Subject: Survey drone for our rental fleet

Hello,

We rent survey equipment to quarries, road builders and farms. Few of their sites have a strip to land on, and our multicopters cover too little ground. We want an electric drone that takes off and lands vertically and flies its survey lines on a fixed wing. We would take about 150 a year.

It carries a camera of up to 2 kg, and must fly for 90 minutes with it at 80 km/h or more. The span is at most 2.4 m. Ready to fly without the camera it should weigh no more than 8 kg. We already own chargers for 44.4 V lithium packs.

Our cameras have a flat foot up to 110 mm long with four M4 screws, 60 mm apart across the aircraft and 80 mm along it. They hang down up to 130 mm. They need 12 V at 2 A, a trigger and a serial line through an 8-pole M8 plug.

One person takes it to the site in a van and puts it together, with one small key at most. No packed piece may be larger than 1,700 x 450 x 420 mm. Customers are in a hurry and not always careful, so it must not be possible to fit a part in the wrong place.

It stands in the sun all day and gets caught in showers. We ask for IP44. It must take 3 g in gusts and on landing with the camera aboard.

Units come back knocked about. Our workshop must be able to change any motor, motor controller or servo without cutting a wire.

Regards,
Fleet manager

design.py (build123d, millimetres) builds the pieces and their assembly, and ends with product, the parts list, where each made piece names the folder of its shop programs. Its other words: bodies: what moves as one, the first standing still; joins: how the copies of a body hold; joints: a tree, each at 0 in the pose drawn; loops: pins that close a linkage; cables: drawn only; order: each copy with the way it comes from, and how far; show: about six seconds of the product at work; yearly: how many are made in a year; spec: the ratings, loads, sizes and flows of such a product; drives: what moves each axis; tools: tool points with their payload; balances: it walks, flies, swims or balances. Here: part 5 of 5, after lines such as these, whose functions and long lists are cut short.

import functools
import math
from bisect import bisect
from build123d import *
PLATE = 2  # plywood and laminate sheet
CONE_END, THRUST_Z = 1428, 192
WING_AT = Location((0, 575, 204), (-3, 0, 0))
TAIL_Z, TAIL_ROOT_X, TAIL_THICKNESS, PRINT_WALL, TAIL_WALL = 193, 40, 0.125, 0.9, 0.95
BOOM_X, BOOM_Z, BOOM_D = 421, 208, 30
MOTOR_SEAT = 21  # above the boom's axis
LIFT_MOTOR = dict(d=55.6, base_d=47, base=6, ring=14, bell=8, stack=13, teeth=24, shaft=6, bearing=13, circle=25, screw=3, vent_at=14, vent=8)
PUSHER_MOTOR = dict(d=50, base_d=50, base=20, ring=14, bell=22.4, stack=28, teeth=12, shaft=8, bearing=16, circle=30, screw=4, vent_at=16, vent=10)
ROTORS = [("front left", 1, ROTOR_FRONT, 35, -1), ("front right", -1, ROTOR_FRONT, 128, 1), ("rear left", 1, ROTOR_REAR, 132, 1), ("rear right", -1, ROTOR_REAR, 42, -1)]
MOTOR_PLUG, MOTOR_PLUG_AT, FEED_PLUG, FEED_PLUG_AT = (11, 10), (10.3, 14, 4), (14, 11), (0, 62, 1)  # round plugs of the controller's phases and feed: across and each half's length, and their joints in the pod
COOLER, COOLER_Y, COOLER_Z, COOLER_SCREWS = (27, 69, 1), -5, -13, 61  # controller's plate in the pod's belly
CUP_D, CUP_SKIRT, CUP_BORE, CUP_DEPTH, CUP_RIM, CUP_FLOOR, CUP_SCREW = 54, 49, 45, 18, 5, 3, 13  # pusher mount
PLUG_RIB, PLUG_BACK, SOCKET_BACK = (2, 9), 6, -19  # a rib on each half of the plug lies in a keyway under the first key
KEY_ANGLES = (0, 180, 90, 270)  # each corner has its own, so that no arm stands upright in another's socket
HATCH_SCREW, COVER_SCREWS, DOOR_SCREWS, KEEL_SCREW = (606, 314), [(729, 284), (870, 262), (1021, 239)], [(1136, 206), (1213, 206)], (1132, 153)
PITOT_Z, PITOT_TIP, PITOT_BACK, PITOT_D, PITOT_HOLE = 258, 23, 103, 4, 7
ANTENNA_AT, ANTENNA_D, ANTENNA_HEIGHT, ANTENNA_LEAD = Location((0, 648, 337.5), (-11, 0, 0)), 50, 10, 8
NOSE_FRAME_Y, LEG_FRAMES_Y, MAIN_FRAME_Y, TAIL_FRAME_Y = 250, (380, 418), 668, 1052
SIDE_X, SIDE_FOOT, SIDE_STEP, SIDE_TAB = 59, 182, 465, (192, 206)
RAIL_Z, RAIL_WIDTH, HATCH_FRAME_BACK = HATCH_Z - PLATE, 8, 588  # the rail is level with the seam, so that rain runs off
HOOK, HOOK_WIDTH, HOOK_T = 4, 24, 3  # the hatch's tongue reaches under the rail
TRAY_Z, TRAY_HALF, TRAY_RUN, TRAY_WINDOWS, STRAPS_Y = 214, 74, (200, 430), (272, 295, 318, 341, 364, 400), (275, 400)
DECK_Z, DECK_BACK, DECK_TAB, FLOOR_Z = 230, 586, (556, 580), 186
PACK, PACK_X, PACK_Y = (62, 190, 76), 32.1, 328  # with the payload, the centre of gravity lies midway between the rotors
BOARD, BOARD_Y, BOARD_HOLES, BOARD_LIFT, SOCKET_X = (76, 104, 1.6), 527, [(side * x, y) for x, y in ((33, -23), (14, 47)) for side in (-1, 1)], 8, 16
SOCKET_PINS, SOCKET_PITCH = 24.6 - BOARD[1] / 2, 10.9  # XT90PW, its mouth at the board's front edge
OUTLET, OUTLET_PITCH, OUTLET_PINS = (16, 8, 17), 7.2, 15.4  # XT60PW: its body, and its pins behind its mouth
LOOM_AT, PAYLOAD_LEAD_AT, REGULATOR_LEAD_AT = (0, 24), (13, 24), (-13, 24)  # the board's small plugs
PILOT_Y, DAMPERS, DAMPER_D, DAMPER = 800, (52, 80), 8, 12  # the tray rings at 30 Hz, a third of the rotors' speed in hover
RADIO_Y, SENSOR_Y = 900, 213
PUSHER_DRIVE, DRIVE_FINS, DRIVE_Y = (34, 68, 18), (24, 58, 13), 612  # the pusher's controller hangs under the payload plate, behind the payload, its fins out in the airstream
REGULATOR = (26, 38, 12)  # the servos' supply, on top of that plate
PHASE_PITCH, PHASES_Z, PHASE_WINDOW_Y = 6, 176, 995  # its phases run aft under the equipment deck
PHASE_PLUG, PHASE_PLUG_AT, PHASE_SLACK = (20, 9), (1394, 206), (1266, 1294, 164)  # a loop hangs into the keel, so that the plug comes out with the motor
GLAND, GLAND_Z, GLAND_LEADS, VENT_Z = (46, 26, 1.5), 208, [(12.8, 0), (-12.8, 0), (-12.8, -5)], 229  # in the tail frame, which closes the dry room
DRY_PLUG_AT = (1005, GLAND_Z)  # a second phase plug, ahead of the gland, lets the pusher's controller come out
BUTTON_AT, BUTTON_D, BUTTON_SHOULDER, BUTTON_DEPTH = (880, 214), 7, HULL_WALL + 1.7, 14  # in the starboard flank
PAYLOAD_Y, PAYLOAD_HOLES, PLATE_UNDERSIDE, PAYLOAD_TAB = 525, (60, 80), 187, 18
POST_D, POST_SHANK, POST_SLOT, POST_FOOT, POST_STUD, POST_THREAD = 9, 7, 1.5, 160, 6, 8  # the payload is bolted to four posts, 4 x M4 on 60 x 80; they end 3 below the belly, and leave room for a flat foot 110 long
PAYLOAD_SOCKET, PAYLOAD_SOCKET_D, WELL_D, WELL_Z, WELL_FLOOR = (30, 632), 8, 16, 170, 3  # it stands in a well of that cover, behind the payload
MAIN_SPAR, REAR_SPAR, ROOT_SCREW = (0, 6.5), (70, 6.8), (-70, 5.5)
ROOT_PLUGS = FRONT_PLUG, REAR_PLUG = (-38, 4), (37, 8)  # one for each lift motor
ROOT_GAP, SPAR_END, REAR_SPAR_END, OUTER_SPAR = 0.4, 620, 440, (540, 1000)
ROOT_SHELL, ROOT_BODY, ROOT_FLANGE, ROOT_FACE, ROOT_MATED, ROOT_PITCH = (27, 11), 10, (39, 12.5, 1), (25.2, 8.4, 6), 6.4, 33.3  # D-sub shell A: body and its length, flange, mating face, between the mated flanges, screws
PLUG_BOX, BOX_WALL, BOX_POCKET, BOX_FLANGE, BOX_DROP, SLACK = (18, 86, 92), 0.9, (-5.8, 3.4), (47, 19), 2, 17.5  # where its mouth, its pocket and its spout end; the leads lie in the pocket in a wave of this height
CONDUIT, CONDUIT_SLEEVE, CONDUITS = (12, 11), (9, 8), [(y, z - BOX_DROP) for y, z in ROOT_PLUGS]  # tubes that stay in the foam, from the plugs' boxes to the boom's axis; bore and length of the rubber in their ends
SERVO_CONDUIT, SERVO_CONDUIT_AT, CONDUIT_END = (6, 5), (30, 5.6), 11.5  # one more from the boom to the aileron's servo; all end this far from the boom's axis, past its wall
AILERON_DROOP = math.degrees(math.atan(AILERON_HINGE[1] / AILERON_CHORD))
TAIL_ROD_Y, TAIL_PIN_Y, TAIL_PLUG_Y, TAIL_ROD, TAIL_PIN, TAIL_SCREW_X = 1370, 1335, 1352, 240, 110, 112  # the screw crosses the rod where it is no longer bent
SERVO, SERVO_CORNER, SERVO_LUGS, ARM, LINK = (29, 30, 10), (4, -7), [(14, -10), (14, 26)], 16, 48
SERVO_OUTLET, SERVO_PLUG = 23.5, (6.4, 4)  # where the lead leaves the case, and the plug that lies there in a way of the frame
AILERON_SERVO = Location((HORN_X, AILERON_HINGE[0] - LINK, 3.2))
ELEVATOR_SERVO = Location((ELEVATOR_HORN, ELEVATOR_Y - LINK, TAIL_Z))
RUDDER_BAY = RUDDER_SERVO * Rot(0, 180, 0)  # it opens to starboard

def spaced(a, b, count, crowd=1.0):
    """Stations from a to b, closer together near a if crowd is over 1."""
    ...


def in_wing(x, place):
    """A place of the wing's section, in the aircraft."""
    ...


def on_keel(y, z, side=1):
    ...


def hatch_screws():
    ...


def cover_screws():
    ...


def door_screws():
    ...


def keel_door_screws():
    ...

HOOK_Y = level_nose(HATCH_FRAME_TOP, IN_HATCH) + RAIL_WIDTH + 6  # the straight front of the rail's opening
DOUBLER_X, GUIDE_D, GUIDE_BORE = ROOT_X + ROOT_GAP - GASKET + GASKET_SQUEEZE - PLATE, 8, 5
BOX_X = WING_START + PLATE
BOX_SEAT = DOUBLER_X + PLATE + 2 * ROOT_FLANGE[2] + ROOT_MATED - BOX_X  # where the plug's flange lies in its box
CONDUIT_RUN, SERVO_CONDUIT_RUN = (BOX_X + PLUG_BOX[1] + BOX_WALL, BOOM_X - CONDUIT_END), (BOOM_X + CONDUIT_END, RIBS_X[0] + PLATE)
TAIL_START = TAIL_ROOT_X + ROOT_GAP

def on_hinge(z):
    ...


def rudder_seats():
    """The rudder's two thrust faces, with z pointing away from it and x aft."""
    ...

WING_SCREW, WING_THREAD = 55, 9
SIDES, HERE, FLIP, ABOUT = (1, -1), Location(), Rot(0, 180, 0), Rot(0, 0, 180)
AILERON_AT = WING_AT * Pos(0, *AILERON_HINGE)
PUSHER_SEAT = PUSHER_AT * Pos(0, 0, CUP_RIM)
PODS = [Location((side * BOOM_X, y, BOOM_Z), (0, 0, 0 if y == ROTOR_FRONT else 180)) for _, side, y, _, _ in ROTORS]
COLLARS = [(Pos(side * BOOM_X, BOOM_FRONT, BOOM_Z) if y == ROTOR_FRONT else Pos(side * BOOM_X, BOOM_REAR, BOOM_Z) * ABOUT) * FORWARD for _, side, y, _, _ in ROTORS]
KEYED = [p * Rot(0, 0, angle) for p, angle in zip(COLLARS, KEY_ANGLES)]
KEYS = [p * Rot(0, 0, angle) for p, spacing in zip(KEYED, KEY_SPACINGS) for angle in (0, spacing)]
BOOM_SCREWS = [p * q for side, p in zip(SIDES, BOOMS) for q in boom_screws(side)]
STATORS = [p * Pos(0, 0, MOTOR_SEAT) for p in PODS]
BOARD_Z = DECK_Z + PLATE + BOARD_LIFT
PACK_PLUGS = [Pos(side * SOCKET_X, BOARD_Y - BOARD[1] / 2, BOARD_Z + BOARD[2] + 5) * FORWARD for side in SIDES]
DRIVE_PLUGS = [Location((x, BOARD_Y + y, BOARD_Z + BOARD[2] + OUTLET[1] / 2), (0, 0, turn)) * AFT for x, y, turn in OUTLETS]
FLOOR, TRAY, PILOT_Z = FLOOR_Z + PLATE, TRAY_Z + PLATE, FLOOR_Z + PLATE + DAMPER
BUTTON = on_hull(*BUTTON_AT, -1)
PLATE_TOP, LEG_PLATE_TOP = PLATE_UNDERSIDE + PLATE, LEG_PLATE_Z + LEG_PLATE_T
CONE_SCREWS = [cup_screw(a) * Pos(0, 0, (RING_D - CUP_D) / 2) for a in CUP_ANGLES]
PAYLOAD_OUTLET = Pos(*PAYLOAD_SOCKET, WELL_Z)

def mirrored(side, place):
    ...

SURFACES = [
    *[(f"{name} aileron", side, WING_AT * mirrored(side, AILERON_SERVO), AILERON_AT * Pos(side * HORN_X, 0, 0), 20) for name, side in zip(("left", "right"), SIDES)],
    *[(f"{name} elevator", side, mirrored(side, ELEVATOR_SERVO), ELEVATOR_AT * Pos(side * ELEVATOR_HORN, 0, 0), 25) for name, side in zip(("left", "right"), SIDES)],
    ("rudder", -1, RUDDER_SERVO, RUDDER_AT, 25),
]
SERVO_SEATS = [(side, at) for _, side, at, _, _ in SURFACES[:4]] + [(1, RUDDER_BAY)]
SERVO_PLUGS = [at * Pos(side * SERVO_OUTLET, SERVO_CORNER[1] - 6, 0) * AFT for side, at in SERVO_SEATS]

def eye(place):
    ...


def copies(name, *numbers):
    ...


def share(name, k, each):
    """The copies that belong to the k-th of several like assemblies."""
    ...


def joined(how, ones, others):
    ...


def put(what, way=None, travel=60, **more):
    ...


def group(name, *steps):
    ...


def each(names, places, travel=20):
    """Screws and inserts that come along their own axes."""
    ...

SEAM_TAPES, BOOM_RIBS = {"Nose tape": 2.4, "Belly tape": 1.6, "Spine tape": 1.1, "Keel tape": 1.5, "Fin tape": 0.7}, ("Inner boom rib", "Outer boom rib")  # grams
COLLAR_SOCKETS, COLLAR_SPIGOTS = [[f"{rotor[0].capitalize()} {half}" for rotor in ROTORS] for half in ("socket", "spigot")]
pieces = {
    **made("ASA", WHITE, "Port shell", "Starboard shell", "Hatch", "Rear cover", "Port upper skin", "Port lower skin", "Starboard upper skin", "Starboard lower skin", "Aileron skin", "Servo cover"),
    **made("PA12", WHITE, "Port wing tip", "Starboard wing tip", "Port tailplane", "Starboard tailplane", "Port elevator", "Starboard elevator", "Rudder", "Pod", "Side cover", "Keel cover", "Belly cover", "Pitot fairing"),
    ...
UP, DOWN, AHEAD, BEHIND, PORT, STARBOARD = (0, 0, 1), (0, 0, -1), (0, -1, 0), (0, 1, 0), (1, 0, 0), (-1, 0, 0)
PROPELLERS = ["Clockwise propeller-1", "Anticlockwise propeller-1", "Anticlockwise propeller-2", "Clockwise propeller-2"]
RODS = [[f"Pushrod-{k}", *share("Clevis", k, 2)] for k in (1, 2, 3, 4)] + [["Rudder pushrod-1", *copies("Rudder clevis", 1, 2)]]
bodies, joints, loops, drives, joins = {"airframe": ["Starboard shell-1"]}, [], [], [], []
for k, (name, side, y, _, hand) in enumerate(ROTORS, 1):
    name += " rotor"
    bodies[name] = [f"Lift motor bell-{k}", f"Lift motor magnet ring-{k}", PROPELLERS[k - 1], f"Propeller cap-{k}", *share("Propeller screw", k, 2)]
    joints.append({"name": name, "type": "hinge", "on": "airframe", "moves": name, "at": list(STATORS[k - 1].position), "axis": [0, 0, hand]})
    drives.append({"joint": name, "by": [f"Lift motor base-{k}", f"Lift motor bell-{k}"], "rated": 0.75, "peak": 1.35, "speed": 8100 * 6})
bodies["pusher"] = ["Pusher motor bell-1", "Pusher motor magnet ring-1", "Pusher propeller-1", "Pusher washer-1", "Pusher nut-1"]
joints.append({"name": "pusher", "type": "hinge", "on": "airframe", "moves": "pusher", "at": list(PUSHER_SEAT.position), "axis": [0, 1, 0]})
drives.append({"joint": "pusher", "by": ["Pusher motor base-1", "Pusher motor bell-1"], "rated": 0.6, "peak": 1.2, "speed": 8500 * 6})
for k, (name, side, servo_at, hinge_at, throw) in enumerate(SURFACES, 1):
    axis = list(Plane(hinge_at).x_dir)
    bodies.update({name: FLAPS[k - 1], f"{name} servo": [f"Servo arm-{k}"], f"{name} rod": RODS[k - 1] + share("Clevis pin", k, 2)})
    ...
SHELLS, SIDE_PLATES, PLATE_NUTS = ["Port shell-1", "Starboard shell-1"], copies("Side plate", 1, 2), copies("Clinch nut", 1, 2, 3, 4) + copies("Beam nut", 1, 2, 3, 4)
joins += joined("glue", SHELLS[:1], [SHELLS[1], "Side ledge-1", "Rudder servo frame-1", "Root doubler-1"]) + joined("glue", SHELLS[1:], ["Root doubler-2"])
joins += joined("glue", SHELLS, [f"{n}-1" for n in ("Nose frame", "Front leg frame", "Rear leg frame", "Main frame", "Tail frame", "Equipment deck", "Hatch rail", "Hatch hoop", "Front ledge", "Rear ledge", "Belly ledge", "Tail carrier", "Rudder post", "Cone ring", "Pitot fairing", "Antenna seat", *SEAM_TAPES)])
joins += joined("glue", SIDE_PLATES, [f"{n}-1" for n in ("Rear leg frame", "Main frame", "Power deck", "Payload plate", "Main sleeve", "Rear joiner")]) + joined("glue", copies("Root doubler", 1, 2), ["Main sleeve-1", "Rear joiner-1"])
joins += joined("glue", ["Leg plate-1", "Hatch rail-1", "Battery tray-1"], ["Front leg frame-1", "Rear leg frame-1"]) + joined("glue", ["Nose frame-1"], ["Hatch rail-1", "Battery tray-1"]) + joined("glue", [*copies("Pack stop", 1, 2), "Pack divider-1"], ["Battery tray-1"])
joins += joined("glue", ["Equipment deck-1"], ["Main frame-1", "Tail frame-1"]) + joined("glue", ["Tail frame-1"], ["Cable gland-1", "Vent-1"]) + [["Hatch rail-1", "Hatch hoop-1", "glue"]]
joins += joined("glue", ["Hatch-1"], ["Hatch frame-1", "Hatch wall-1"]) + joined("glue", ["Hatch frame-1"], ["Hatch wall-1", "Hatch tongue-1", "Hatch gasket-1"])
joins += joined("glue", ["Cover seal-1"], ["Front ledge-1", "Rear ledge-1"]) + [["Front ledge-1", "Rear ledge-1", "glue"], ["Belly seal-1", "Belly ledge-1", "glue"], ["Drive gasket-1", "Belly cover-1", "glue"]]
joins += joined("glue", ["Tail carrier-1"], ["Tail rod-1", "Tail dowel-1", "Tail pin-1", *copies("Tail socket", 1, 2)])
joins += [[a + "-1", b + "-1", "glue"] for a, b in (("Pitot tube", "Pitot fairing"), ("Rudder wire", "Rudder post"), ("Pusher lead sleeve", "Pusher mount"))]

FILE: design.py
# These five sit on double-sided tape, and peel off
joins += [[a + "-1", b + "-1", "glue"] for a, b in (("Satellite antenna", "Antenna seat"), ("Autopilot", "Autopilot tray"), ("Radio", "Equipment deck"), ("Airspeed sensor", "Battery tray"), ("Servo regulator", "Payload plate"))]
# The knurled inserts are melted in, and the nuts are clinched
joins += joined("press", copies("Hatch insert", 1, 2), ["Hatch hoop-1"]) + joined("press", PLATE_NUTS, ["Payload plate-1"])
joins += joined("press", copies("Cover insert", 1, 2, 3, 4), ["Front ledge-1"]) + joined("press", copies("Cover insert", 5, 6), ["Rear ledge-1"]) + joined("press", copies("Cover insert", 7, 8), ["Side ledge-1"])
# The straps run through the tray's slots and close with hook and loop
joins += joined("tie", copies("Strap", 1, 2), copies("Battery", 1, 2))
joins += joined("solder", copies("Pack socket", 1, 2) + copies("Drive socket", 1, 2, 3, 4, 5), ["Power board-1"])
# The plugs are pushed home by hand, and their sprung contacts keep them
joins += [[f"{n} plug-{k}", f"{n} socket-{k}", "press"] for n, count in (("Pack", 2), ("Drive", 5), ("Servo", 5), ("Phase", 2), ("Motor", 4), ("Feed", 4)) for k in range(1, count + 1)]
for k, hand in enumerate(("Port", "Starboard"), 1):
    own = lambda *names: [f"{n}-{k}" for n in names]
    skins = [f"{hand} upper skin-1", f"{hand} lower skin-1"]
    lining, tape, inner, outer = [f"{hand} {n}-1" for n in ("wing lining", "wing tape", "inner foam", "outer foam")]
    joins += joined("glue", skins[:1], skins[1:]) + [[f"{hand} servo frame-1", skins[1], "glue"]] + joined("glue", skins, [f"{hand} wing tip-1", lining, tape, outer, *own("Outer boom rib", "Aileron rib", "Outer rib", "Rear web")])
    joins += joined("glue", [lining], [inner, *own("Root rib", "Inner boom rib")]) + joined("glue", [inner], own("Main spar", "Rear spar")) + joined("glue", [outer], own("Main spar", "Outer spar"))
    joins += joined("glue", [f"{hand} boom centre-1"], own("Main spar", "Rear spar", "Servo conduit", *BOOM_RIBS) + share("Conduit", k, 2) + [f"{n}-1" for n in COLLAR_SOCKETS[k - 1 :: 2]] + share("Drain mesh", k, 2) + skins[1:])
    joins += joined("glue", [f"{hand} nose blend-1"], [f"{hand} boom centre-1", *skins]) + joined("glue", [f"{hand} tail blend-1"], [f"{hand} boom centre-1", skins[0]])
    joins += [pair for j in (2 * k - 1, 2 * k) for pair in joined("glue", [f"Conduit-{j}"], [f"Plug box-{j}", f"Conduit sleeve-{j}", f"Inner boom rib-{k}"])]
    joins += joined("glue", own("Servo conduit"), own("Outer boom rib", "Aileron rib")) + [[f"{hand} servo frame-1", f"Aileron rib-{k}", "glue"], [*own("Spar plug", "Rear spar"), "glue"]]
    joins += joined("glue", own("Main spar"), own("Root rib", *BOOM_RIBS, "Aileron rib") + share("Spar bush", k, 3)) + joined("glue", own("Rear spar"), own("Root rib", *BOOM_RIBS))
    joins += joined("glue", own("Outer spar"), own("Outer rib") + share("Spar bush", k, 3)[1:]) + joined("glue", own("Root rib"), share("Plug box", k, 2) + own("Wing nut"))
    joins += joined("glue", own("Rear web"), share("Hinge bracket", k, 5)) + joined("glue", own("Aileron wire"), share("Hinge bracket", k, 5)[:2]) + joined("glue", own("Rear web"), own("Aileron rib", "Outer rib"))
    joins += joined("glue", share("Aileron skin", k, 2), share("Aileron former", k, 5)) + [[*share("Aileron skin", k, 2), "glue"], [f"Aileron horn-{k}", f"Aileron former-{5 * k - 4}", "glue"]]
    joins += joined("glue", own("Root doubler"), share("Socket frame", k, 2) + own("Stud guide", "Root gasket")) + joined("glue", [f"{hand} tailplane-1"], own("Tail plug", "Elevator wire"))
    joins += joined("glue", [f"{hand} leg seal-1"], [f"{hand} shell-1", f"Leg-{k}"])
    joins += joined("glue", own("Side plate"), own("Stud guide", "Wing washer")) + [[*own("Foot", "Leg"), "glue"]]
ARMS = ["Front arm-1", "Front arm-2", "Rear arm-1", "Rear arm-2"]
for k, arm in enumerate(ARMS, 1):
    own = lambda *names: [f"{n}-{k}" for n in names]
    wing_half, arm_half = f"{COLLAR_SOCKETS[k - 1]}-1", f"{COLLAR_SPIGOTS[k - 1]}-1"
    joins += joined("glue", [arm], [arm_half, *own("Pod"), *share("Arm pin", k, 2)]) + joined("glue", own("Pod"), share("Motor spacer", k, 4)) + [[wing_half, *own("Arm socket"), "glue"]]
    joins += joined("press", share("Collar key", k, 2), [arm_half]) + [[*own("Arm plug"), arm_half, "glue"], [*own("Lead sleeve", "Pod"), "press"], [*own("Lift controller", "Cooling plate"), "glue"]]


# Order of assembly
def servo_steps(k):
    out = -Plane(SERVO_SEATS[k - 1][1]).z_dir
    lead = [group(f"servo lead {k}", put(f"Servo socket-{k}"), put(f"Servo plug-{k}", Plane(SERVO_PLUGS[k - 1]).z_dir, 10)), put(f"@servo lead {k}", path=[list(Plane(SERVO_PLUGS[k - 1]).z_dir * 22), list(out * 40)])]
    steps = [*lead, put([f"Servo-{k}", f"Servo arm-{k}"], out, 40), put(share("Servo screw", k, 2), out, 30)]
    return steps + ([put(f"Servo cover-{k}", out, 30), put(share("Servo cover screw", k, 2), out, 20)] if k < 5 else [])


def rod_steps(k):
    _, _, servo_at, hinge_at, _ = SURFACES[k - 1]
    rod, front, rear = RODS[k - 1]
    way, axis = (eye(hinge_at) - eye(servo_at)).normalized(), Plane(servo_at).x_dir
    return [group(f"pushrod {k}", put(rod), put(front, -way, 20), put(rear, way, 20)), put(f"@pushrod {k}", -Plane(servo_at).z_dir, 20), put(share("Clevis pin", k, 2), -axis if k == 5 else axis, 10)]

def wing_group(k, hand):
    out, back, normal = Vector(SIDES[k - 1], 0, 0), Plane(WING_AT).y_dir, Plane(WING_AT).z_dir
    lift = Plane(AILERON_AT * Rot(-AILERON_DROOP, 0, 0)).z_dir
    (upper, lower), (stop, *bushes) = share("Aileron skin", k, 2), share("Spar bush", k, 3)
    return group(
        f"wing {k}",
        put(f"{hand} lower skin-1"),
        group(
            f"wing frame {k}",
            put(f"Main spar-{k}"), put(stop, -out, 200), put(f"{hand} boom centre-1", out, 260), put(f"Rear spar-{k}", -out, 360),
            group(f"lining {k}", put(f"{hand} wing lining-1"), put(f"Inner boom rib-{k}", out, 10)), put(f"@lining {k}", -out, 320),
            group(f"root {k}", put(f"Root rib-{k}"), put([*share("Plug box", k, 2), f"Wing nut-{k}"], out, 30), put(share("Conduit", k, 2), out, 20), put(share("Conduit sleeve", k, 2), out, 15)), put(f"@root {k}", -out, 320),
            put(f"Outer boom rib-{k}", out, 200), put(f"Spar plug-{k}", out, 15), put(f"Aileron rib-{k}", out, 100), put(f"Servo conduit-{k}", out, 130),
            group(f"outer spar {k}", put(f"Outer spar-{k}"), put(bushes[1], -out, 100), put(bushes[0], -out, 40), put(f"Outer rib-{k}", out, 20)), put(f"@outer spar {k}", out, 110),
            group(f"web {k}", put(f"Rear web-{k}"), put(share("Hinge bracket", k, 5), back, 20)), put(f"@web {k}", back, 60),
        ),
        put(f"@wing frame {k}", normal, 60), put([f"{hand} wing tape-1", f"{hand} servo frame-1"], normal, 40), put(f"{hand} upper skin-1", normal, 60),
        put([f"{hand} inner foam-1", f"{hand} outer foam-1"], in_place="poured"), put([f"{hand} nose blend-1", f"{hand} tail blend-1"], in_place="poured"),
        # The leads are drawn through the conduits once the foam has set
        put(share("Root plug", k, 2), -out, 30), put(share("Float bush", k, 4), -out, 15), put(share("Root plug screw", k, 4), -out, 20),
        group(f"aileron {k}", put(lower), put(share("Aileron former", k, 5), lift, 20), put(upper, lift, 20), put(f"Aileron horn-{k}", -out, 20)),
        put(f"@aileron {k}", back, 60), put(f"Aileron wire-{k}", out, 510), put(f"{hand} wing tip-1", out, 30),
        *servo_steps(k), *rod_steps(k),
        *[step for j, way in ((k, AHEAD), (k + 2, BEHIND)) for step in (group(f"socket {j}", put(f"{COLLAR_SOCKETS[j - 1]}-1"), put(f"Arm socket-{j}", way, 40)), put(f"@socket {j}", way, 60))],
        *each(share("Boom screw", k, 4), BOOM_SCREWS[4 * k - 4 :], 10), put(share("Drain mesh", k, 2), DOWN, 10),
    )


def arm_group(k):
    out = Plane(KEYED[k - 1]).z_dir
    nacelle = Plane(PODS[k - 1])
    motor = [f"Lift motor {n}-{k}" for n in ("base", "stator", "magnet ring", "bell")] + share("Lift motor bearing", k, 2)
    return group(
        f"arm {k}",
        put(f"{COLLAR_SPIGOTS[k - 1]}-1"), *[put(n, Plane(p).x_dir, 15) for n, p in zip(share("Collar key", k, 2), KEYS[2 * k - 2 :])], put(f"Collar seal-{k}", -out, 15), put(f"Arm plug-{k}", -out, 25),
        put(ARMS[k - 1], out, 60), group(f"sleeve {k}", put(f"Collar sleeve-{k}"), put(f"Collar lock-{k}", in_place="opened")), put(f"@sleeve {k}", out, 300), put(f"Pod-{k}", out, 40), put(share("Arm pin", k, 2), DOWN, 15),
        put([*share("Motor spacer", k, 4), f"Lead sleeve-{k}"], UP, 10), put(motor, UP, 30), put(f"Motor mount-{k}", DOWN, 50), put(share("Motor screw", k, 4), DOWN, 50),
        # Both plugs are joined outside the pod's belly, and go in with their slack ahead of the controller
        *[group(f"{n} plug {k}", put(f"{n} socket-{k}"), put(f"{n} plug-{k}", -nacelle.y_dir, 10)) for n in ("Feed", "Motor")],
        put(f"@Feed plug {k}", path=[list(nacelle.y_dir * (COOLER_Y - FEED_PLUG_AT[1])), [0, 0, -40]]), put(f"@Motor plug {k}", path=[list(nacelle.y_dir * (COOLER_Y - MOTOR_PLUG_AT[1]) - nacelle.x_dir * MOTOR_PLUG_AT[0]), [0, 0, -40]]),
        group(f"controller {k}", put(f"Cooling plate-{k}"), put(f"Lift controller-{k}", UP, 15)), put(f"@controller {k}", DOWN, 25), put(share("Cooling plate screw", k, 2), DOWN, 15),
    )


def tail_group(k, hand):
    inward = (-SIDES[k - 1], 0, 0)
    return group(f"tail {k}", put(f"{hand} tailplane-1"), put(f"Tail plug-{k}", inward, 25), put(f"{hand} elevator-1", BEHIND, 50), put(f"Elevator wire-{k}", inward, 270), *servo_steps(k + 2), *rod_steps(k + 2))


order = [
    put("Starboard shell-1"), group("button", put("Arming button-1"), put("Button seal-1", Plane(BUTTON).z_dir, 15)), put("@button", -Plane(BUTTON).z_dir, 70), *each(["Button nut-1"], [BUTTON]),
    group(
        "frame",
        put("Rear leg frame-1"), put("Leg plate-1", AHEAD, 20), put("Front leg frame-1", AHEAD, 20),
        group("payload bay", put("Payload plate-1"), put(PLATE_NUTS, UP, 10), put(SIDE_PLATES[0], PORT, 15), put(SIDE_PLATES[1], STARBOARD, 15)), put("@payload bay", BEHIND, 20),
        put("Main frame-1", BEHIND, 20), put("Battery tray-1", UP, 70), put("Nose frame-1", DOWN, 70), put([*copies("Pack stop", 1, 2), "Pack divider-1"], UP, 70),
        *[put(f"Wing {n}-{k}", path=[[-travel * side, 0, 0], [0, 0, 80]]) for k, side in enumerate(SIDES, 1) for n, travel in (("washer", 5), ("screw", WING_SCREW + 2))],
        group("power deck", put("Power deck-1"), put(copies("Board spacer", 1, 2, 3, 4), UP, 15), put(copies("Board screw", 1, 3, 5, 7), DOWN, 15)), put("@power deck", UP, 130),
        group("equipment deck", put("Equipment deck-1"), put(copies("Damper", 1, 2, 3, 4), UP, 15), put(copies("Damper screw", 1, 3, 5, 7), DOWN, 15)), put("@equipment deck", BEHIND, 20),
        group("tail frame", put("Tail frame-1"), put(["Cable gland-1", "Vent-1"], AHEAD, 10)), put("@tail frame", BEHIND, 20),
        *[step for k, out, back in ((1, PORT, STARBOARD), (2, STARBOARD, PORT)) for step in (put(f"Stud guide-{k}", out, 70), group(f"doubler {k}", put(f"Root doubler-{k}"), put(share("Socket frame", k, 2), back, 25)), put(f"@doubler {k}", out, 30))],
    ),
    put(["Belly ledge-1", *[f"{n}-1" for n in SEAM_TAPES]], PORT, 140), put("@frame", PORT, 230), put("Hatch rail-1", PORT, 200),
    group("hoop", put("Hatch hoop-1"), *each(copies("Hatch insert", 1, 2), hatch_screws())), put("@hoop", PORT, 200),
    group("front ledge", put("Front ledge-1"), *each(copies("Cover insert", 1, 2, 3, 4), cover_screws()[:4])), put("@front ledge", PORT, 200),
    group("rear ledge", put("Rear ledge-1"), *each(copies("Cover insert", 5, 6), cover_screws()[4:])), put("@rear ledge", PORT, 150),
    group("carrier", put("Tail carrier-1"), put("Tail socket-1", PORT, 25), put("Tail socket-2", STARBOARD, 25), put(["Tail rod-1", "Tail pin-1"], PORT, 180), put("Tail dowel-1", BEHIND, 25)), put("@carrier", PORT, 160),
    put("Rudder post-1", PORT, 60),
    group("port shell", put("Port shell-1"), group("side ledge", put("Side ledge-1"), *each(copies("Cover insert", 7, 8), door_screws())), put("@side ledge", STARBOARD, 60), put("Rudder servo frame-1", STARBOARD, 40), *each(["Keel screw-1"], [on_keel(*KEEL_SCREW)])),
    put("@port shell", PORT, 150), *servo_steps(5), put("Keel cover-1", STARBOARD, 30), *each(copies("Keel cover screw", 1, 2), keel_door_screws()),
    put(["Main sleeve-1", "Rear joiner-1"], PORT, 320), put("Root gasket-1", PORT, 100), put("Root gasket-2", STARBOARD, 100), put("Cone ring-1", BEHIND, 40),
    *[put(share(name, k, count), out, 25) for k, out in ((1, PORT), (2, STARBOARD)) for name, count in (("Root socket", 2), ("Root socket screw", 4))],
    put("Pitot fairing-1", AHEAD, 40), put("Pitot tube-1", AHEAD, 40), put("Antenna grommet-1", UP, 10), put("Antenna seat-1", UP, 30), put("Satellite antenna-1", UP, 20),
    put("Rudder-1", path=[list(Plane(rudder_seats()[0]).x_dir), [40, 0, 0]]), put(copies("Rudder shim", 1, 2), PORT, 30), put("Rudder wire-1", on_hinge(0) - on_hinge(1), 200), put("Skid shoe-1", DOWN, 15), put(copies("Shoe screw", 1, 2), DOWN, 20), *rod_steps(5),
    put("Leg-1", PORT, 100), put("Leg-2", STARBOARD, 100), put(copies("Leg washer", 1, 2, 3, 4), UP, 180), put(copies("Leg screw", 1, 2, 3, 4), UP, 180), put(copies("Foot", 1, 2), DOWN, 15),
    put(["Port leg seal-1", "Starboard leg seal-1"], in_place="poured"),
    group(
        "pusher",
        put("Pusher mount-1"), put("Pusher lead sleeve-1", BEHIND, 10), put([f"Pusher motor {n}" for n in ("base-1", "stator-1", "bearing-1", "bearing-2", "magnet ring-1", "bell-1")], BEHIND, 20), put(copies("Pusher screw", 1, 2, 3, 4), AHEAD, 40),
    ),
    group("phase plug", put("Phase socket-1"), put("Phase plug-1", BEHIND, 15)), put("@phase plug", BEHIND, 80),
    group("front phase plug", put("Phase socket-2"), put("Phase plug-2", BEHIND, 15)), put("@front phase plug", UP, 130),
    put("@pusher", BEHIND, 60), *each(copies("Cone screw", 1, 2, 3, 4), CONE_SCREWS, 10),
    put("Pusher controller-1", DOWN, 50), put(copies("Controller screw", 1, 2), DOWN, 50), put("Servo regulator-1", UP, 180),
    put("Radio-1", UP, 130), put("Autopilot tray-1", UP, 140), put(copies("Damper screw", 2, 4, 6, 8), UP, 130), put("Autopilot-1", UP, 130),
    group("board", put("Power board-1"), put(copies("Pack socket", 1, 2) + copies("Drive socket", 1, 2, 3, 4, 5), UP, 20)), put("@board", UP, 120), put(copies("Board screw", 2, 4, 6, 8), UP, 120),
    *[put(f"Drive plug-{k}", path=[list(Plane(p).z_dir * 8.5), [0, 0, 130]]) for k, p in enumerate(DRIVE_PLUGS[:4], 1)], put("Drive plug-5", path=[[0, 8.5, 0], [0, 0, 20], [0, -30, 0], [0, 0, 110]]),
    put("Airspeed sensor-1", UP, 130), put("Cover seal-1", UP, 60), put("Rear cover-1", UP, 60), put("Side cover-1", PORT, 20), *each(copies("Cover screw", *range(1, 9)), cover_screws() + door_screws()),
    group("belly cover", put("Belly cover-1"), put("Drive gasket-1", UP, 30), put("Payload socket-1", DOWN, 20), put("Payload socket nut-1", UP, 30)),
    put("Belly seal-1", DOWN, 20), put("@belly cover", DOWN, 40), put(copies("Belly washer", 1, 2, 3, 4) + copies("Belly screw washer", 1, 2), DOWN, 40), put(copies("Payload post", 1, 2, 3, 4) + copies("Belly screw", 1, 2), DOWN, 50),
    put("Main joiner-1", PORT, 420), wing_group(2, "Starboard"), put("@wing 2", STARBOARD, 200), wing_group(1, "Port"), put("@wing 1", PORT, 200),
    tail_group(1, "Port"), put("@tail 1", PORT, 100), tail_group(2, "Starboard"), put("@tail 2", STARBOARD, 100), put(copies("Tail screw", 1, 2), DOWN, 20),
    *[step for k in (1, 2, 3, 4) for step in (arm_group(k), put(f"@arm {k}", Plane(COLLARS[k - 1]).z_dir, 40))],
    put(PROPELLERS, UP, 20), put(copies("Propeller cap", 1, 2, 3, 4), UP, 15), put(copies("Propeller screw", *range(1, 9)), UP, 25),
    put("Pusher propeller-1", BEHIND, 30), put("Pusher washer-1", BEHIND, 20), put("Pusher nut-1", BEHIND, 20),
    put(copies("Battery", 1, 2), UP, 150), put(copies("Strap", 1, 2), in_place="threaded"), put(copies("Pack plug", 1, 2), path=[[0, -12, 0], [0, 0, 130]]),
    group("hatch", put("Hatch-1"), put("Hatch wall-1", DOWN, 80), put("Hatch frame-1", DOWN, 20), put(["Hatch tongue-1", "Hatch gasket-1"], DOWN, 20)),
    put("@hatch", path=[[0, HOOK + 3, 0], [0, 0, 100]], turn={"at": [0, HOOK_Y, RAIL_Z], "axis": [1, 0, 0], "angle": 1.5}), *each(copies("Thumb screw", 1, 2), hatch_screws()),
]


# Cables
def drawn(d, colour, through):
    return {"d": d, "finish": f"{colour} rubber", "through": [["airframe", [round(v, 2) for v in p], [round(v, 3) for v in way]] for p, way in through]}


def cable(d, colour, *corners):
    """Straight runs between the corners, joined by bends of more than three diameters' radius."""
    points = [Vector(c) for c in corners]
    ways = [(b - a).normalized() for a, b in zip(points, points[1:])]
    through = [(points[0], ways[0])]
    for corner, before, after in zip(points[1:], ways, ways[1:]):
        reach = max(3.2 * d * math.tan(math.radians(before.get_angle(after)) / 2), 2)
        through += [(corner - before * reach, before), (corner + after * reach, after)]
    return drawn(d, colour, through + [(points[-1], ways[-1])])


def bundled(offset, *corners):
    """The corners of a core that keeps its place in a bundle; 'offset' is that place at the start."""
    points = [Vector(c) for c in corners]
    ways, run = [(b - a).normalized() for a, b in zip(points, points[1:])], [points[0] + offset]
    for corner, before, after in zip(points[1:], ways, ways[1:]):
        mitre = offset.dot(after) / (1 + before.dot(after))
        run.append(corner + offset - before * mitre)
        offset = offset - (before + after) * mitre
    return run + [points[-1] + offset]


def abreast(count, across, *corners):
    """The same for thin cores side by side; 'across' is the way in which they lie at the start."""
    return [bundled(Vector(across) * CORE * (k - (count - 1) / 2), *corners) for k in range(count)]


def ribbon(colours, across, *corners):
    return [cable(CORE, colour, *run) for colour, run in zip(colours, abreast(len(colours), across, *corners))]


def wave(place, start, reach, height):
    """The corners of a lead's slack in a plug's box, from its contact to the conduit."""
    run = zip((start, start, reach, reach, -reach, -reach, 0, 0), SLACK_CORNERS)
    return [(BOX_X + BOX_SEAT + ROOT_BODY + along, place[0] + beside, place[1] + height) for beside, along in run]


def onto_pole(collar, key, colour):
    """The last corners of a lead in the boom, where its bundle twists to suit the key of the arm's socket."""
    twist = key - 360 if key > 180 else key
    return [(collar * Rot(0, 0, ARM_POLES[colour] + twist * share) * Pos(POLE_R, 0, SOCKET_BACK - back)).position for share, back in TWIST_CORNERS]


def coiled(d, colour, nacelle, key, end):
    """A lead from the feed socket to its pole of an arm's plug at 'end'; it winds twice or more along the arm's wall, which is its slack."""
    start, near, far, length = FEED_PLUG_AT[1] + FEED_PLUG[1], POLE_R, COIL_R, COIL_LENGTH
    angle, winding = 180 - ARM_POLES[colour], 720 + (180 - key) % 360

    def point(share):
        turn, radius = angle + winding * (share - 0.8 * math.sin(2 * math.pi * share) / (2 * math.pi)), near + (far - near) * math.sin(math.pi * share) ** 2 * (2 - math.sin(math.pi * share) ** 2)
        return (nacelle * Pos(Vector(radius, start + share * length, 0).rotate(Axis.Y, turn))).position

    through = [(point(share), (point(share + 0.001) - point(share - 0.001)).normalized()) for share in spaced(0, 1, 21)]
    return drawn(d, colour, through + [(point(1) + Plane(nacelle).y_dir * (end - start - length), Plane(nacelle).y_dir)])


def within(place, *points, side=1):
    """Points of a piece or a wing, in the aircraft."""
    return [(place * Pos(side * x, y, z)).position for x, y, z in points]


MAINS, DRIVE, FEED, PHASE, CORE = 5.2, 4.4, 3.7, 3, 1.2  # 10, 12, 14, 16 and 22 AWG
SLACK_CORNERS, CORES_ABOVE, FEEDS_BELOW = (0, 12, 12, 36, 36, 57, 63, 96), 2.6, 1.5  # along a plug's box, and the lanes in a conduit's end
COIL_R, COIL_LENGTH, PHASE_LOOP = 11, 110, (-9, 34)  # slack of a feed in its arm, and where the phases turn back in the pod
ARM_POLES, POLE_R = {"red": 0, "white": 90, "black": 180}, 3  # degrees from the first key, the same in all four arm plugs, and their distance from the axis
TWIST_CORNERS = [(0, 27), (0.25, 21), (0.5, 15), (0.75, 9), (1, 3), (1, 0)]  # share of the twist, and how far behind the socket
FOLD_Y, FOLD_DROP = 1110, 13  # the rudder's lead lies flat in the gland, and here turns on edge, as its plug stands
TAIL_DROP = [(15, GLAND_Z), (9, TAIL_Z), (0, TAIL_Z)]  # how far ahead of the tail socket and how high its lead bends, so that it lies flat, as the poles do
SUPPLY, LOOM, TWIST, HOSE = 4, 3, 2, 2.4  # two cores of 18 AWG or four of 22 AWG, up to five of 24 AWG, up to three of 28 AWG, silicone hose
SERVO_LEAD, DATA_LEAD, PAIR = ("brown", "red", "orange"), ("black", "red", "white", "yellow"), ("black", "white")
POLES = ((1, "red"), (-1, "black"))
BOARD_TOP, OVER_BOARD, UNDER_DECK, ON_PLATE = BOARD_Z + BOARD[2], 266, DECK_Z - 4, PLATE_TOP + REGULATOR[2] / 2
PORTS_Z, PORTS = PILOT_Z + PLATE + 6.5, (7.9, 15.7)
PORTS_FRONT, PORTS_REAR, PACK_END = PILOT_Y - 39.5, PILOT_Y + 39.5, PACK_Y + PACK[1] / 2
DRIVE_END, DRIVE_IN, BEHIND_GLAND = DRIVE_Y + PUSHER_DRIVE[1] / 2, PLATE_UNDERSIDE - 4, TAIL_FRAME_Y + 20
ROOTS, ROOT_END, PACK_PLUG = [in_wing(0, place) for place in ROOT_PLUGS], DOUBLER_X + PLATE - ROOT_BODY, PACK_PLUGS[0] * Pos(0, 0, 18)
OUTSIDE_PLATE, BEHIND_DECK, REGULATOR_END = SIDE_X + 11, DECK_BACK + 16, PAYLOAD_Y + REGULATOR[1] / 2


def to_autopilot(x):
    return (x, PORTS_FRONT - 25, PORTS_Z), (x, PORTS_FRONT, PORTS_Z)


def from_board(x, y):
    return (x, BOARD_Y + y, BOARD_TOP), (x, BOARD_Y + y, OVER_BOARD)


# Rails
#   44.4 V, 41 A in hover at 11.6 kg and 136 A with all five motors at full power: two 12S packs in parallel, each through a 90 A plug and its own protection, then the board's shunts
#   Each branch has its own fuse on the board, so that a fault in one leaves the others alive: 30 A for each rotor, 40 A for the pusher, and one for each of the next three
#   7.4 V, 10 A, for five servos of 1.5 A: the regulator on the payload plate, 18 AWG to the autopilot's servo rail
#   5 V, 3 A: step-down converter on the board, to the autopilot, and from there to radio, satellite antenna and airspeed sensor
#   12 V, 3 A: step-down converter on the board, to two pairs of the payload socket's poles; its plug is of another series than the regulator's, which carries 44.4 V
# Drivers and inputs
#   Lift motors, 52 N, 1.16 N m and 26 A at 8100 rpm, 28 N and 0.63 N m in hover: a 40 A controller in each pod; 14 AWG from its own outlet through its own 40 A root plug,
#     30 A collar plug and 30 A feed plug; three 16 AWG phases through a 30 A plug of another size
#   Pusher motor, 32 A at most: a 60 A controller under the payload plate; 12 AWG from its outlet, three 12 AWG phases through a 50 A plug ahead of the gland and another in the tail cone
#   Throttle signals and servos: the autopilot's outputs 1 to 10, through the root looms, the tail plugs and the rudder's lead, with a plug in each servo's bay
#   Payload's trigger and serial line: the autopilot, to the payload socket
#   Pack voltage and current: the board's loom to the autopilot's two analogue inputs
#   Arming button: the autopilot's safety input, which stops all ten outputs; the radio's motor cut does the same, and a controller stops when its signal does
# Poles, the same in both halves of each plug
#   Root plugs, all with the shell's wide side up: red on A1, which is aft to port and forward to starboard, black on A2, signals on the five pins between
#   Arm plugs: red under the first key, black opposite, the throttle signal between them
#   Servo and tail plugs: brown (ground), red (7.4 V) and orange (signal) in a row
cables = []
for k, side in enumerate(SIDES):
    for pole, colour in POLES:
        x, plug_y, plug_z, bend = side * SOCKET_X - pole * SOCKET_PITCH / 2, PACK_PLUG.position.Y, PACK_PLUG.position.Z, (PACK_END + PACK_PLUG.position.Y) / 2
        cables.append(cable(MAINS, colour, (x, PACK_END, TRAY + 64), (x, bend, TRAY + 64), (x, bend, plug_z), (x, plug_y, plug_z)))
        for root, outlet in zip(ROOTS, DRIVE_PLUGS[k:4:2]):
            start, x, y = (outlet * Pos(0, 0, 14)).position + Vector(0, side * pole * OUTLET_PITCH / 2), side * (OUTSIDE_PLATE + 3), root.Y + side * pole * 7
            cables.append(cable(FEED, colour, start, (x, start.Y, start.Z), (x, y, root.Z), (side * ROOT_END, y, root.Z)))
    for d, root, port, x, z in ((TWIST, ROOTS[0], -1.6, 38, UNDER_DECK - 1), (LOOM, ROOTS[1], 1.2, 42, 219)):
        way = [(side * ROOT_END, root.Y, root.Z), (side * OUTSIDE_PLATE, root.Y, root.Z), (side * x, root.Y, z), (side * x, MAIN_FRAME_Y + 7, z)]
        cables.append(cable(d, "grey", *way, *to_autopilot(side * (PORTS[1] + port))))
    # In the wing: a wave in the plug's box, the feeds one over the other; along the conduit and into the boom's side; and on through the boom to the aileron
    for place, (y, z), collar, key, way in zip(ROOT_PLUGS, CONDUITS, COLLARS[k::2], KEY_ANGLES[k::2], (-1, 1)):
        cores = abreast(4 if way > 0 else 1, BEHIND, *wave(place, 0, SLACK - 2, 2.5), (300, y, z + 4.2), (380, y, z + CORES_ABOVE))
        feeds = [(side * pole, colour) for pole, colour in POLES]
        runs = [(FEED, colour, aft * 1.9, -FEEDS_BELOW, wave(place, aft * 7, -aft * SLACK, (aft - 1) * 1.9) + [(250, y + aft * 1.4, z - 0.7 + aft * 1.4), (300, y + aft * 1.9, z - FEEDS_BELOW)]) for aft, colour in feeds]
        for d, colour, lane, height, run in runs + [(CORE, "white", 0, CORES_ABOVE, cores[-1])]:
            x = BOOM_X + 2.5 - way * lane
            over_spar = [(x, REAR_SPAR[0] + past, REAR_SPAR[1] + 10.8 + height) for past in (-6, 9) if way > 0]
            cables.append(cable(d, colour, *within(WING_AT, *run, (x, *tuple(run[-1])[1:]), *over_spar, side=side), *onto_pole(collar, key, colour)))
    (y, z), outlet = SERVO_CONDUIT_AT, (AILERON_SERVO * Pos(SERVO_OUTLET, SERVO_CORNER[1] - 12, 0)).position
    onward = abreast(3, BEHIND, *[(x, CONDUITS[1][0] - CORE / 2, CONDUITS[1][1] + CORES_ABOVE) for x in (CONDUIT_RUN[1], BOOM_X - 3)], (SERVO_CONDUIT_RUN[0] - 3, y, z), (outlet.X, y, z), outlet)
    cables += [cable(CORE, colour, *within(WING_AT, *run, *rest[1:], side=side)) for colour, run, rest in zip(SERVO_LEAD[::-side], cores, onward)]
    # To the tail plug, and from it to the elevator's servo
    x = side * GLAND_LEADS[0][0]
    cables += ribbon(SERVO_LEAD, PORT, (side * PORTS[1], PORTS_REAR, PORTS_Z), (side * PORTS[1], 860, PORTS_Z), (x, 900, GLAND_Z), (x, BEHIND_GLAND, GLAND_Z), *[(side * 10, TAIL_PLUG_Y - ahead, z) for ahead, z in TAIL_DROP], (side * (TAIL_ROOT_X - 14), TAIL_PLUG_Y, TAIL_Z))
    cables += ribbon(SERVO_LEAD[::-side], BEHIND, (side * (TAIL_START + 12), TAIL_PLUG_Y, TAIL_Z), (side * 85, TAIL_PLUG_Y, TAIL_Z), *within(mirrored(side, ELEVATOR_SERVO), (-20, -24.5, 0), (SERVO_OUTLET, -24.5, 0), (SERVO_OUTLET, SERVO_CORNER[1] - 12, 0), side=side))
    cables.append(cable(HOSE, "white", (side * 1.3, PITOT_BACK, PITOT_Z), (side * 1.3, 125, PITOT_Z), (side * 4, SENSOR_Y, 240), (side * 4, SENSOR_Y, TRAY + 9)))
for place in SERVO_PLUGS:
    cables += ribbon(SERVO_LEAD, Plane(place).x_dir, *within(place, (0, 0, 4), (0, 0, 6)))
TRIANGLE = [Vector(0, 1 / math.sqrt(3)).rotate(Axis.Z, a) for a in (0, 120, 240)]
for collar, key, nacelle in zip(COLLARS, KEY_ANGLES, PODS):
    plug_y = (nacelle.inverse() * collar * Pos(0, 0, PLUG_BACK)).position.Y
    (x, y, z), face, (back, turn), top = MOTOR_PLUG_AT, FEED_PLUG_AT[1] - FEED_PLUG[1], PHASE_LOOP, COOLER_Z + 9
    cables += [coiled(d, colour, nacelle, key, plug_y) for d, colour in ((FEED, "red"), (FEED, "black"), (CORE, "white"))]
    cables += [cable(FEED, colour, *within(nacelle, (-POLE_R * pole, face, 0), (-POLE_R * pole, face - 4, 0), (-5.5 * pole, 32, -6.5), (-5.5 * pole, COOLER_Y + 25, -6.5))) for pole, colour in POLES]
    cables.append(cable(CORE, "white", *within(nacelle, (0, face, -POLE_R), (0, COOLER_Y + 27, -POLE_R), (0, COOLER_Y + 23, top))))
    # The phases make one loop over the controller, long enough for their plug to hang outside the pod
    for p, lane in zip(TRIANGLE, (-1, 0, 1)):
        vent, level = -LIFT_MOTOR["vent_at"], z + lane * PHASE
        cables.append(cable(PHASE, "black", *within(nacelle, *bundled(p * PHASE, (0, vent, MOTOR_SEAT + LIFT_MOTOR["base"] + 1), (0, vent, z), (x, -0.5, z), (x, y - MOTOR_PLUG[1], z)))))
        cables.append(cable(PHASE, "black", *within(nacelle, (x, y + MOTOR_PLUG[1], level), (x, turn, level), (back, turn, level), (back, 8 - 2 * lane * PHASE, level), (back, top - level + 8 - 2 * lane * PHASE, top))))
for pole, colour in POLES:
    x, (_, y, z) = -pole * OUTLET_PITCH / 2, (DRIVE_PLUGS[4] * Pos(0, 0, 14)).position
    cables.append(cable(DRIVE, colour, (x, y, z), (x, DRIVE_END + 15, z), (x, DRIVE_END + 15, DRIVE_IN), (x, DRIVE_END, DRIVE_IN)))
for lane, p in zip((0, -1, 1), TRIANGLE):
    (y, z), (front, back, low), motor = PHASE_PLUG_AT, PHASE_SLACK, (DRIVE * p.X, THRUST_Z + PUSHER_MOTOR["vent_at"] + DRIVE * p.Y)
    run = [(DRIVE_END, PHASES_Z), (PHASE_WINDOW_Y - 39, PHASES_Z), (PHASE_WINDOW_Y - 15, GLAND_Z), (DRY_PLUG_AT[0] - 16, GLAND_Z)]
    through_gland = [(DRY_PLUG_AT[0] + 12, GLAND_Z), (BEHIND_GLAND, GLAND_Z)]
    slack = [(front - 17, GLAND_Z), (front, low), (back, low), (back + 17, z), (y - 16, z)]
    cables.append(cable(DRIVE, "black", *[(lane * PHASE_PITCH, *q) for q in run]))
    cables.append(cable(DRIVE, "black", *[(lane * PHASE_PITCH, *q) for q in through_gland], *[(lane * DRIVE, *q) for q in slack]))
    cables.append(cable(DRIVE, "black", (lane * DRIVE, y + 12, z), (lane * DRIVE, y + 15, z), *[(motor[0], CONE_END + end, motor[1]) for end in (-4, CUP_RIM + PUSHER_MOTOR["base"] + 1)]))
RUDDER_LEAD, PAYLOAD_LEAD = [(GLAND_LEADS[2][0], y, GLAND_Z + GLAND_LEADS[2][1]) for y in (940, FOLD_Y)], PAYLOAD_OUTLET * Pos(0, 0, 11)
RUDDER_FOLD = [(0, FOLD_Y, GLAND_Z + GLAND_LEADS[2][1] - drop) for drop in (0, FOLD_DROP)]
cables += [
    cable(SUPPLY, "grey", *from_board(*LOOM_AT), (0, MAIN_FRAME_Y + 17, OVER_BOARD), *to_autopilot(0)),
    cable(SUPPLY, "red", *from_board(*REGULATOR_LEAD_AT), (REGULATOR_LEAD_AT[0], BEHIND_DECK, OVER_BOARD), (-10, BEHIND_DECK, ON_PLATE), (-10, REGULATOR_END, ON_PLATE)),
    cable(SUPPLY, "red", (10, REGULATOR_END, ON_PLATE), (10, MAIN_FRAME_Y - 6, ON_PLATE + 2), *to_autopilot(PORTS[0] - 1.1)),
    cable(LOOM, "red", *from_board(*PAYLOAD_LEAD_AT), (PAYLOAD_SOCKET[0] - 1.2, PAYLOAD_SOCKET[1], OVER_BOARD), *within(PAYLOAD_LEAD, (-1.2, 0, 0))),
    cable(TWIST, "grey", *within(PAYLOAD_LEAD, (1.6, 0, 0), (1.6, 0, 15)), (PAYLOAD_SOCKET[0], MAIN_FRAME_Y + 7, ON_PLATE + 1), *to_autopilot(PORTS[0] + 2.1)),
    cable(TWIST, "white", (-14, DRIVE_END, DRIVE_IN), (-14, DRIVE_END + 5, DRIVE_IN), (-14, MAIN_FRAME_Y - 6, ON_PLATE + 2), *to_autopilot(1.8 - PORTS[0])),
    cable(LOOM, "grey", (-11, SENSOR_Y, TRAY + 4.5), (5 - TRAY_HALF, SENSOR_Y, TRAY + 2), (5 - TRAY_HALF, TRAY_RUN[1] + 8, TRAY + 2), (-24, SIDE_STEP - 5, UNDER_DECK), (-24, MAIN_FRAME_Y + 7, UNDER_DECK), *to_autopilot(-PORTS[0] - 1.3)),
    cable(LOOM, "black", *within(ANTENNA_AT, (ANTENNA_LEAD, 0, 0), (ANTENNA_LEAD, 0, -50)), (0, PORTS_REAR + 22, PORTS_Z + 24), (0, PORTS_REAR + 22, PORTS_Z), (0, PORTS_REAR, PORTS_Z)),
    *ribbon(PAIR, Plane(BUTTON).x_dir, *within(BUTTON, (0, 0, -BUTTON_DEPTH), (0, 0, -BUTTON_DEPTH - 20)), (-PORTS[0] - 1.9, 870, 216), (-PORTS[0] - 1.9, 850, PORTS_Z), (-PORTS[0] - 1.9, PORTS_REAR, PORTS_Z)),
    *ribbon(DATA_LEAD, PORT, (PORTS[0], PORTS_REAR, PORTS_Z), (PORTS[0], 852, PORTS_Z), (6, 864, FLOOR + 6), (6, RADIO_Y - 24, FLOOR + 6)),
    *ribbon(SERVO_LEAD, PORT, (1.3 - PORTS[0], PORTS_REAR, PORTS_Z), (1.3 - PORTS[0], 860, PORTS_Z), *RUDDER_LEAD, *RUDDER_FOLD, (0, 1145, 180), *within(RUDDER_BAY, (SERVO_OUTLET, -28, 0), (SERVO_OUTLET, SERVO_CORNER[1] - 12, 0))),
]

SPIN = {f"{name} rotor": 1 for name, *_ in ROTORS}

product = {
    "name": "Electric VTOL fixed-wing survey drone, 2.4 m span",
    "yearly": 150,
    "pieces": pieces,
    "bodies": bodies,
    "joins": joins,
    "joints": joints,
    "loops": loops,
    "drives": drives,
    "tools": [{"on": "Payload plate-1", "at": [0, PAYLOAD_Y, POST_FOOT - 44], "payload_kg": 2}],
    "balances": True,
    "cables": cables,
    "order": order,
    "show": [
        {"move": {n: 1080 for n in SPIN}, "seconds": 1.6, "steady": True},
        {"move": {**{n: 1800 for n in SPIN}, "pusher": 720}, "seconds": 1.2, "steady": True},
        {"move": {"pusher": 1440, "left aileron": 20, "right aileron": -20, "left elevator": 25, "right elevator": 25, "rudder": 25}, "seconds": 1, "steady": True},
        {"move": {"pusher": 2340, "left aileron": -20, "right aileron": 20, "left elevator": -25, "right elevator": -25, "rudder": -25}, "seconds": 1.3, "steady": True},
        {"move": {**{n: 2520 for n in SPIN}, "pusher": 2880, **{s[0]: 0 for s in SURFACES}}, "seconds": 1.2, "steady": True},
    ],
    "spec": {
        "size": [2398, 1519, 356],
        "grams": 8000,
        "volts": 44.4,
        "ip": 44,
        # Full thrust of a rotor on the longer arm and of the pusher; a wing, the payload and a pack at 3 g
        "loads": [
            {"on": "Lift motor base-1", "newtons": 52, "way": UP, "at": list(STATORS[0].position)},
            {"on": "Pusher motor base-1", "newtons": 35, "way": AHEAD, "at": list(PUSHER_SEAT.position)},
            {"on": "Main spar-1", "newtons": 170, "way": UP, "at": list(in_wing(SPAR_END - 40, MAIN_SPAR))},
            {"on": "Payload plate-1", "newtons": 60, "way": DOWN, "at": [0, PAYLOAD_Y, PLATE_UNDERSIDE]},
            {"on": "Battery-1", "newtons": 52, "way": DOWN, "at": [PACK_X, PACK_Y, TRAY + PACK[2] / 2]},
        ],
    },
}
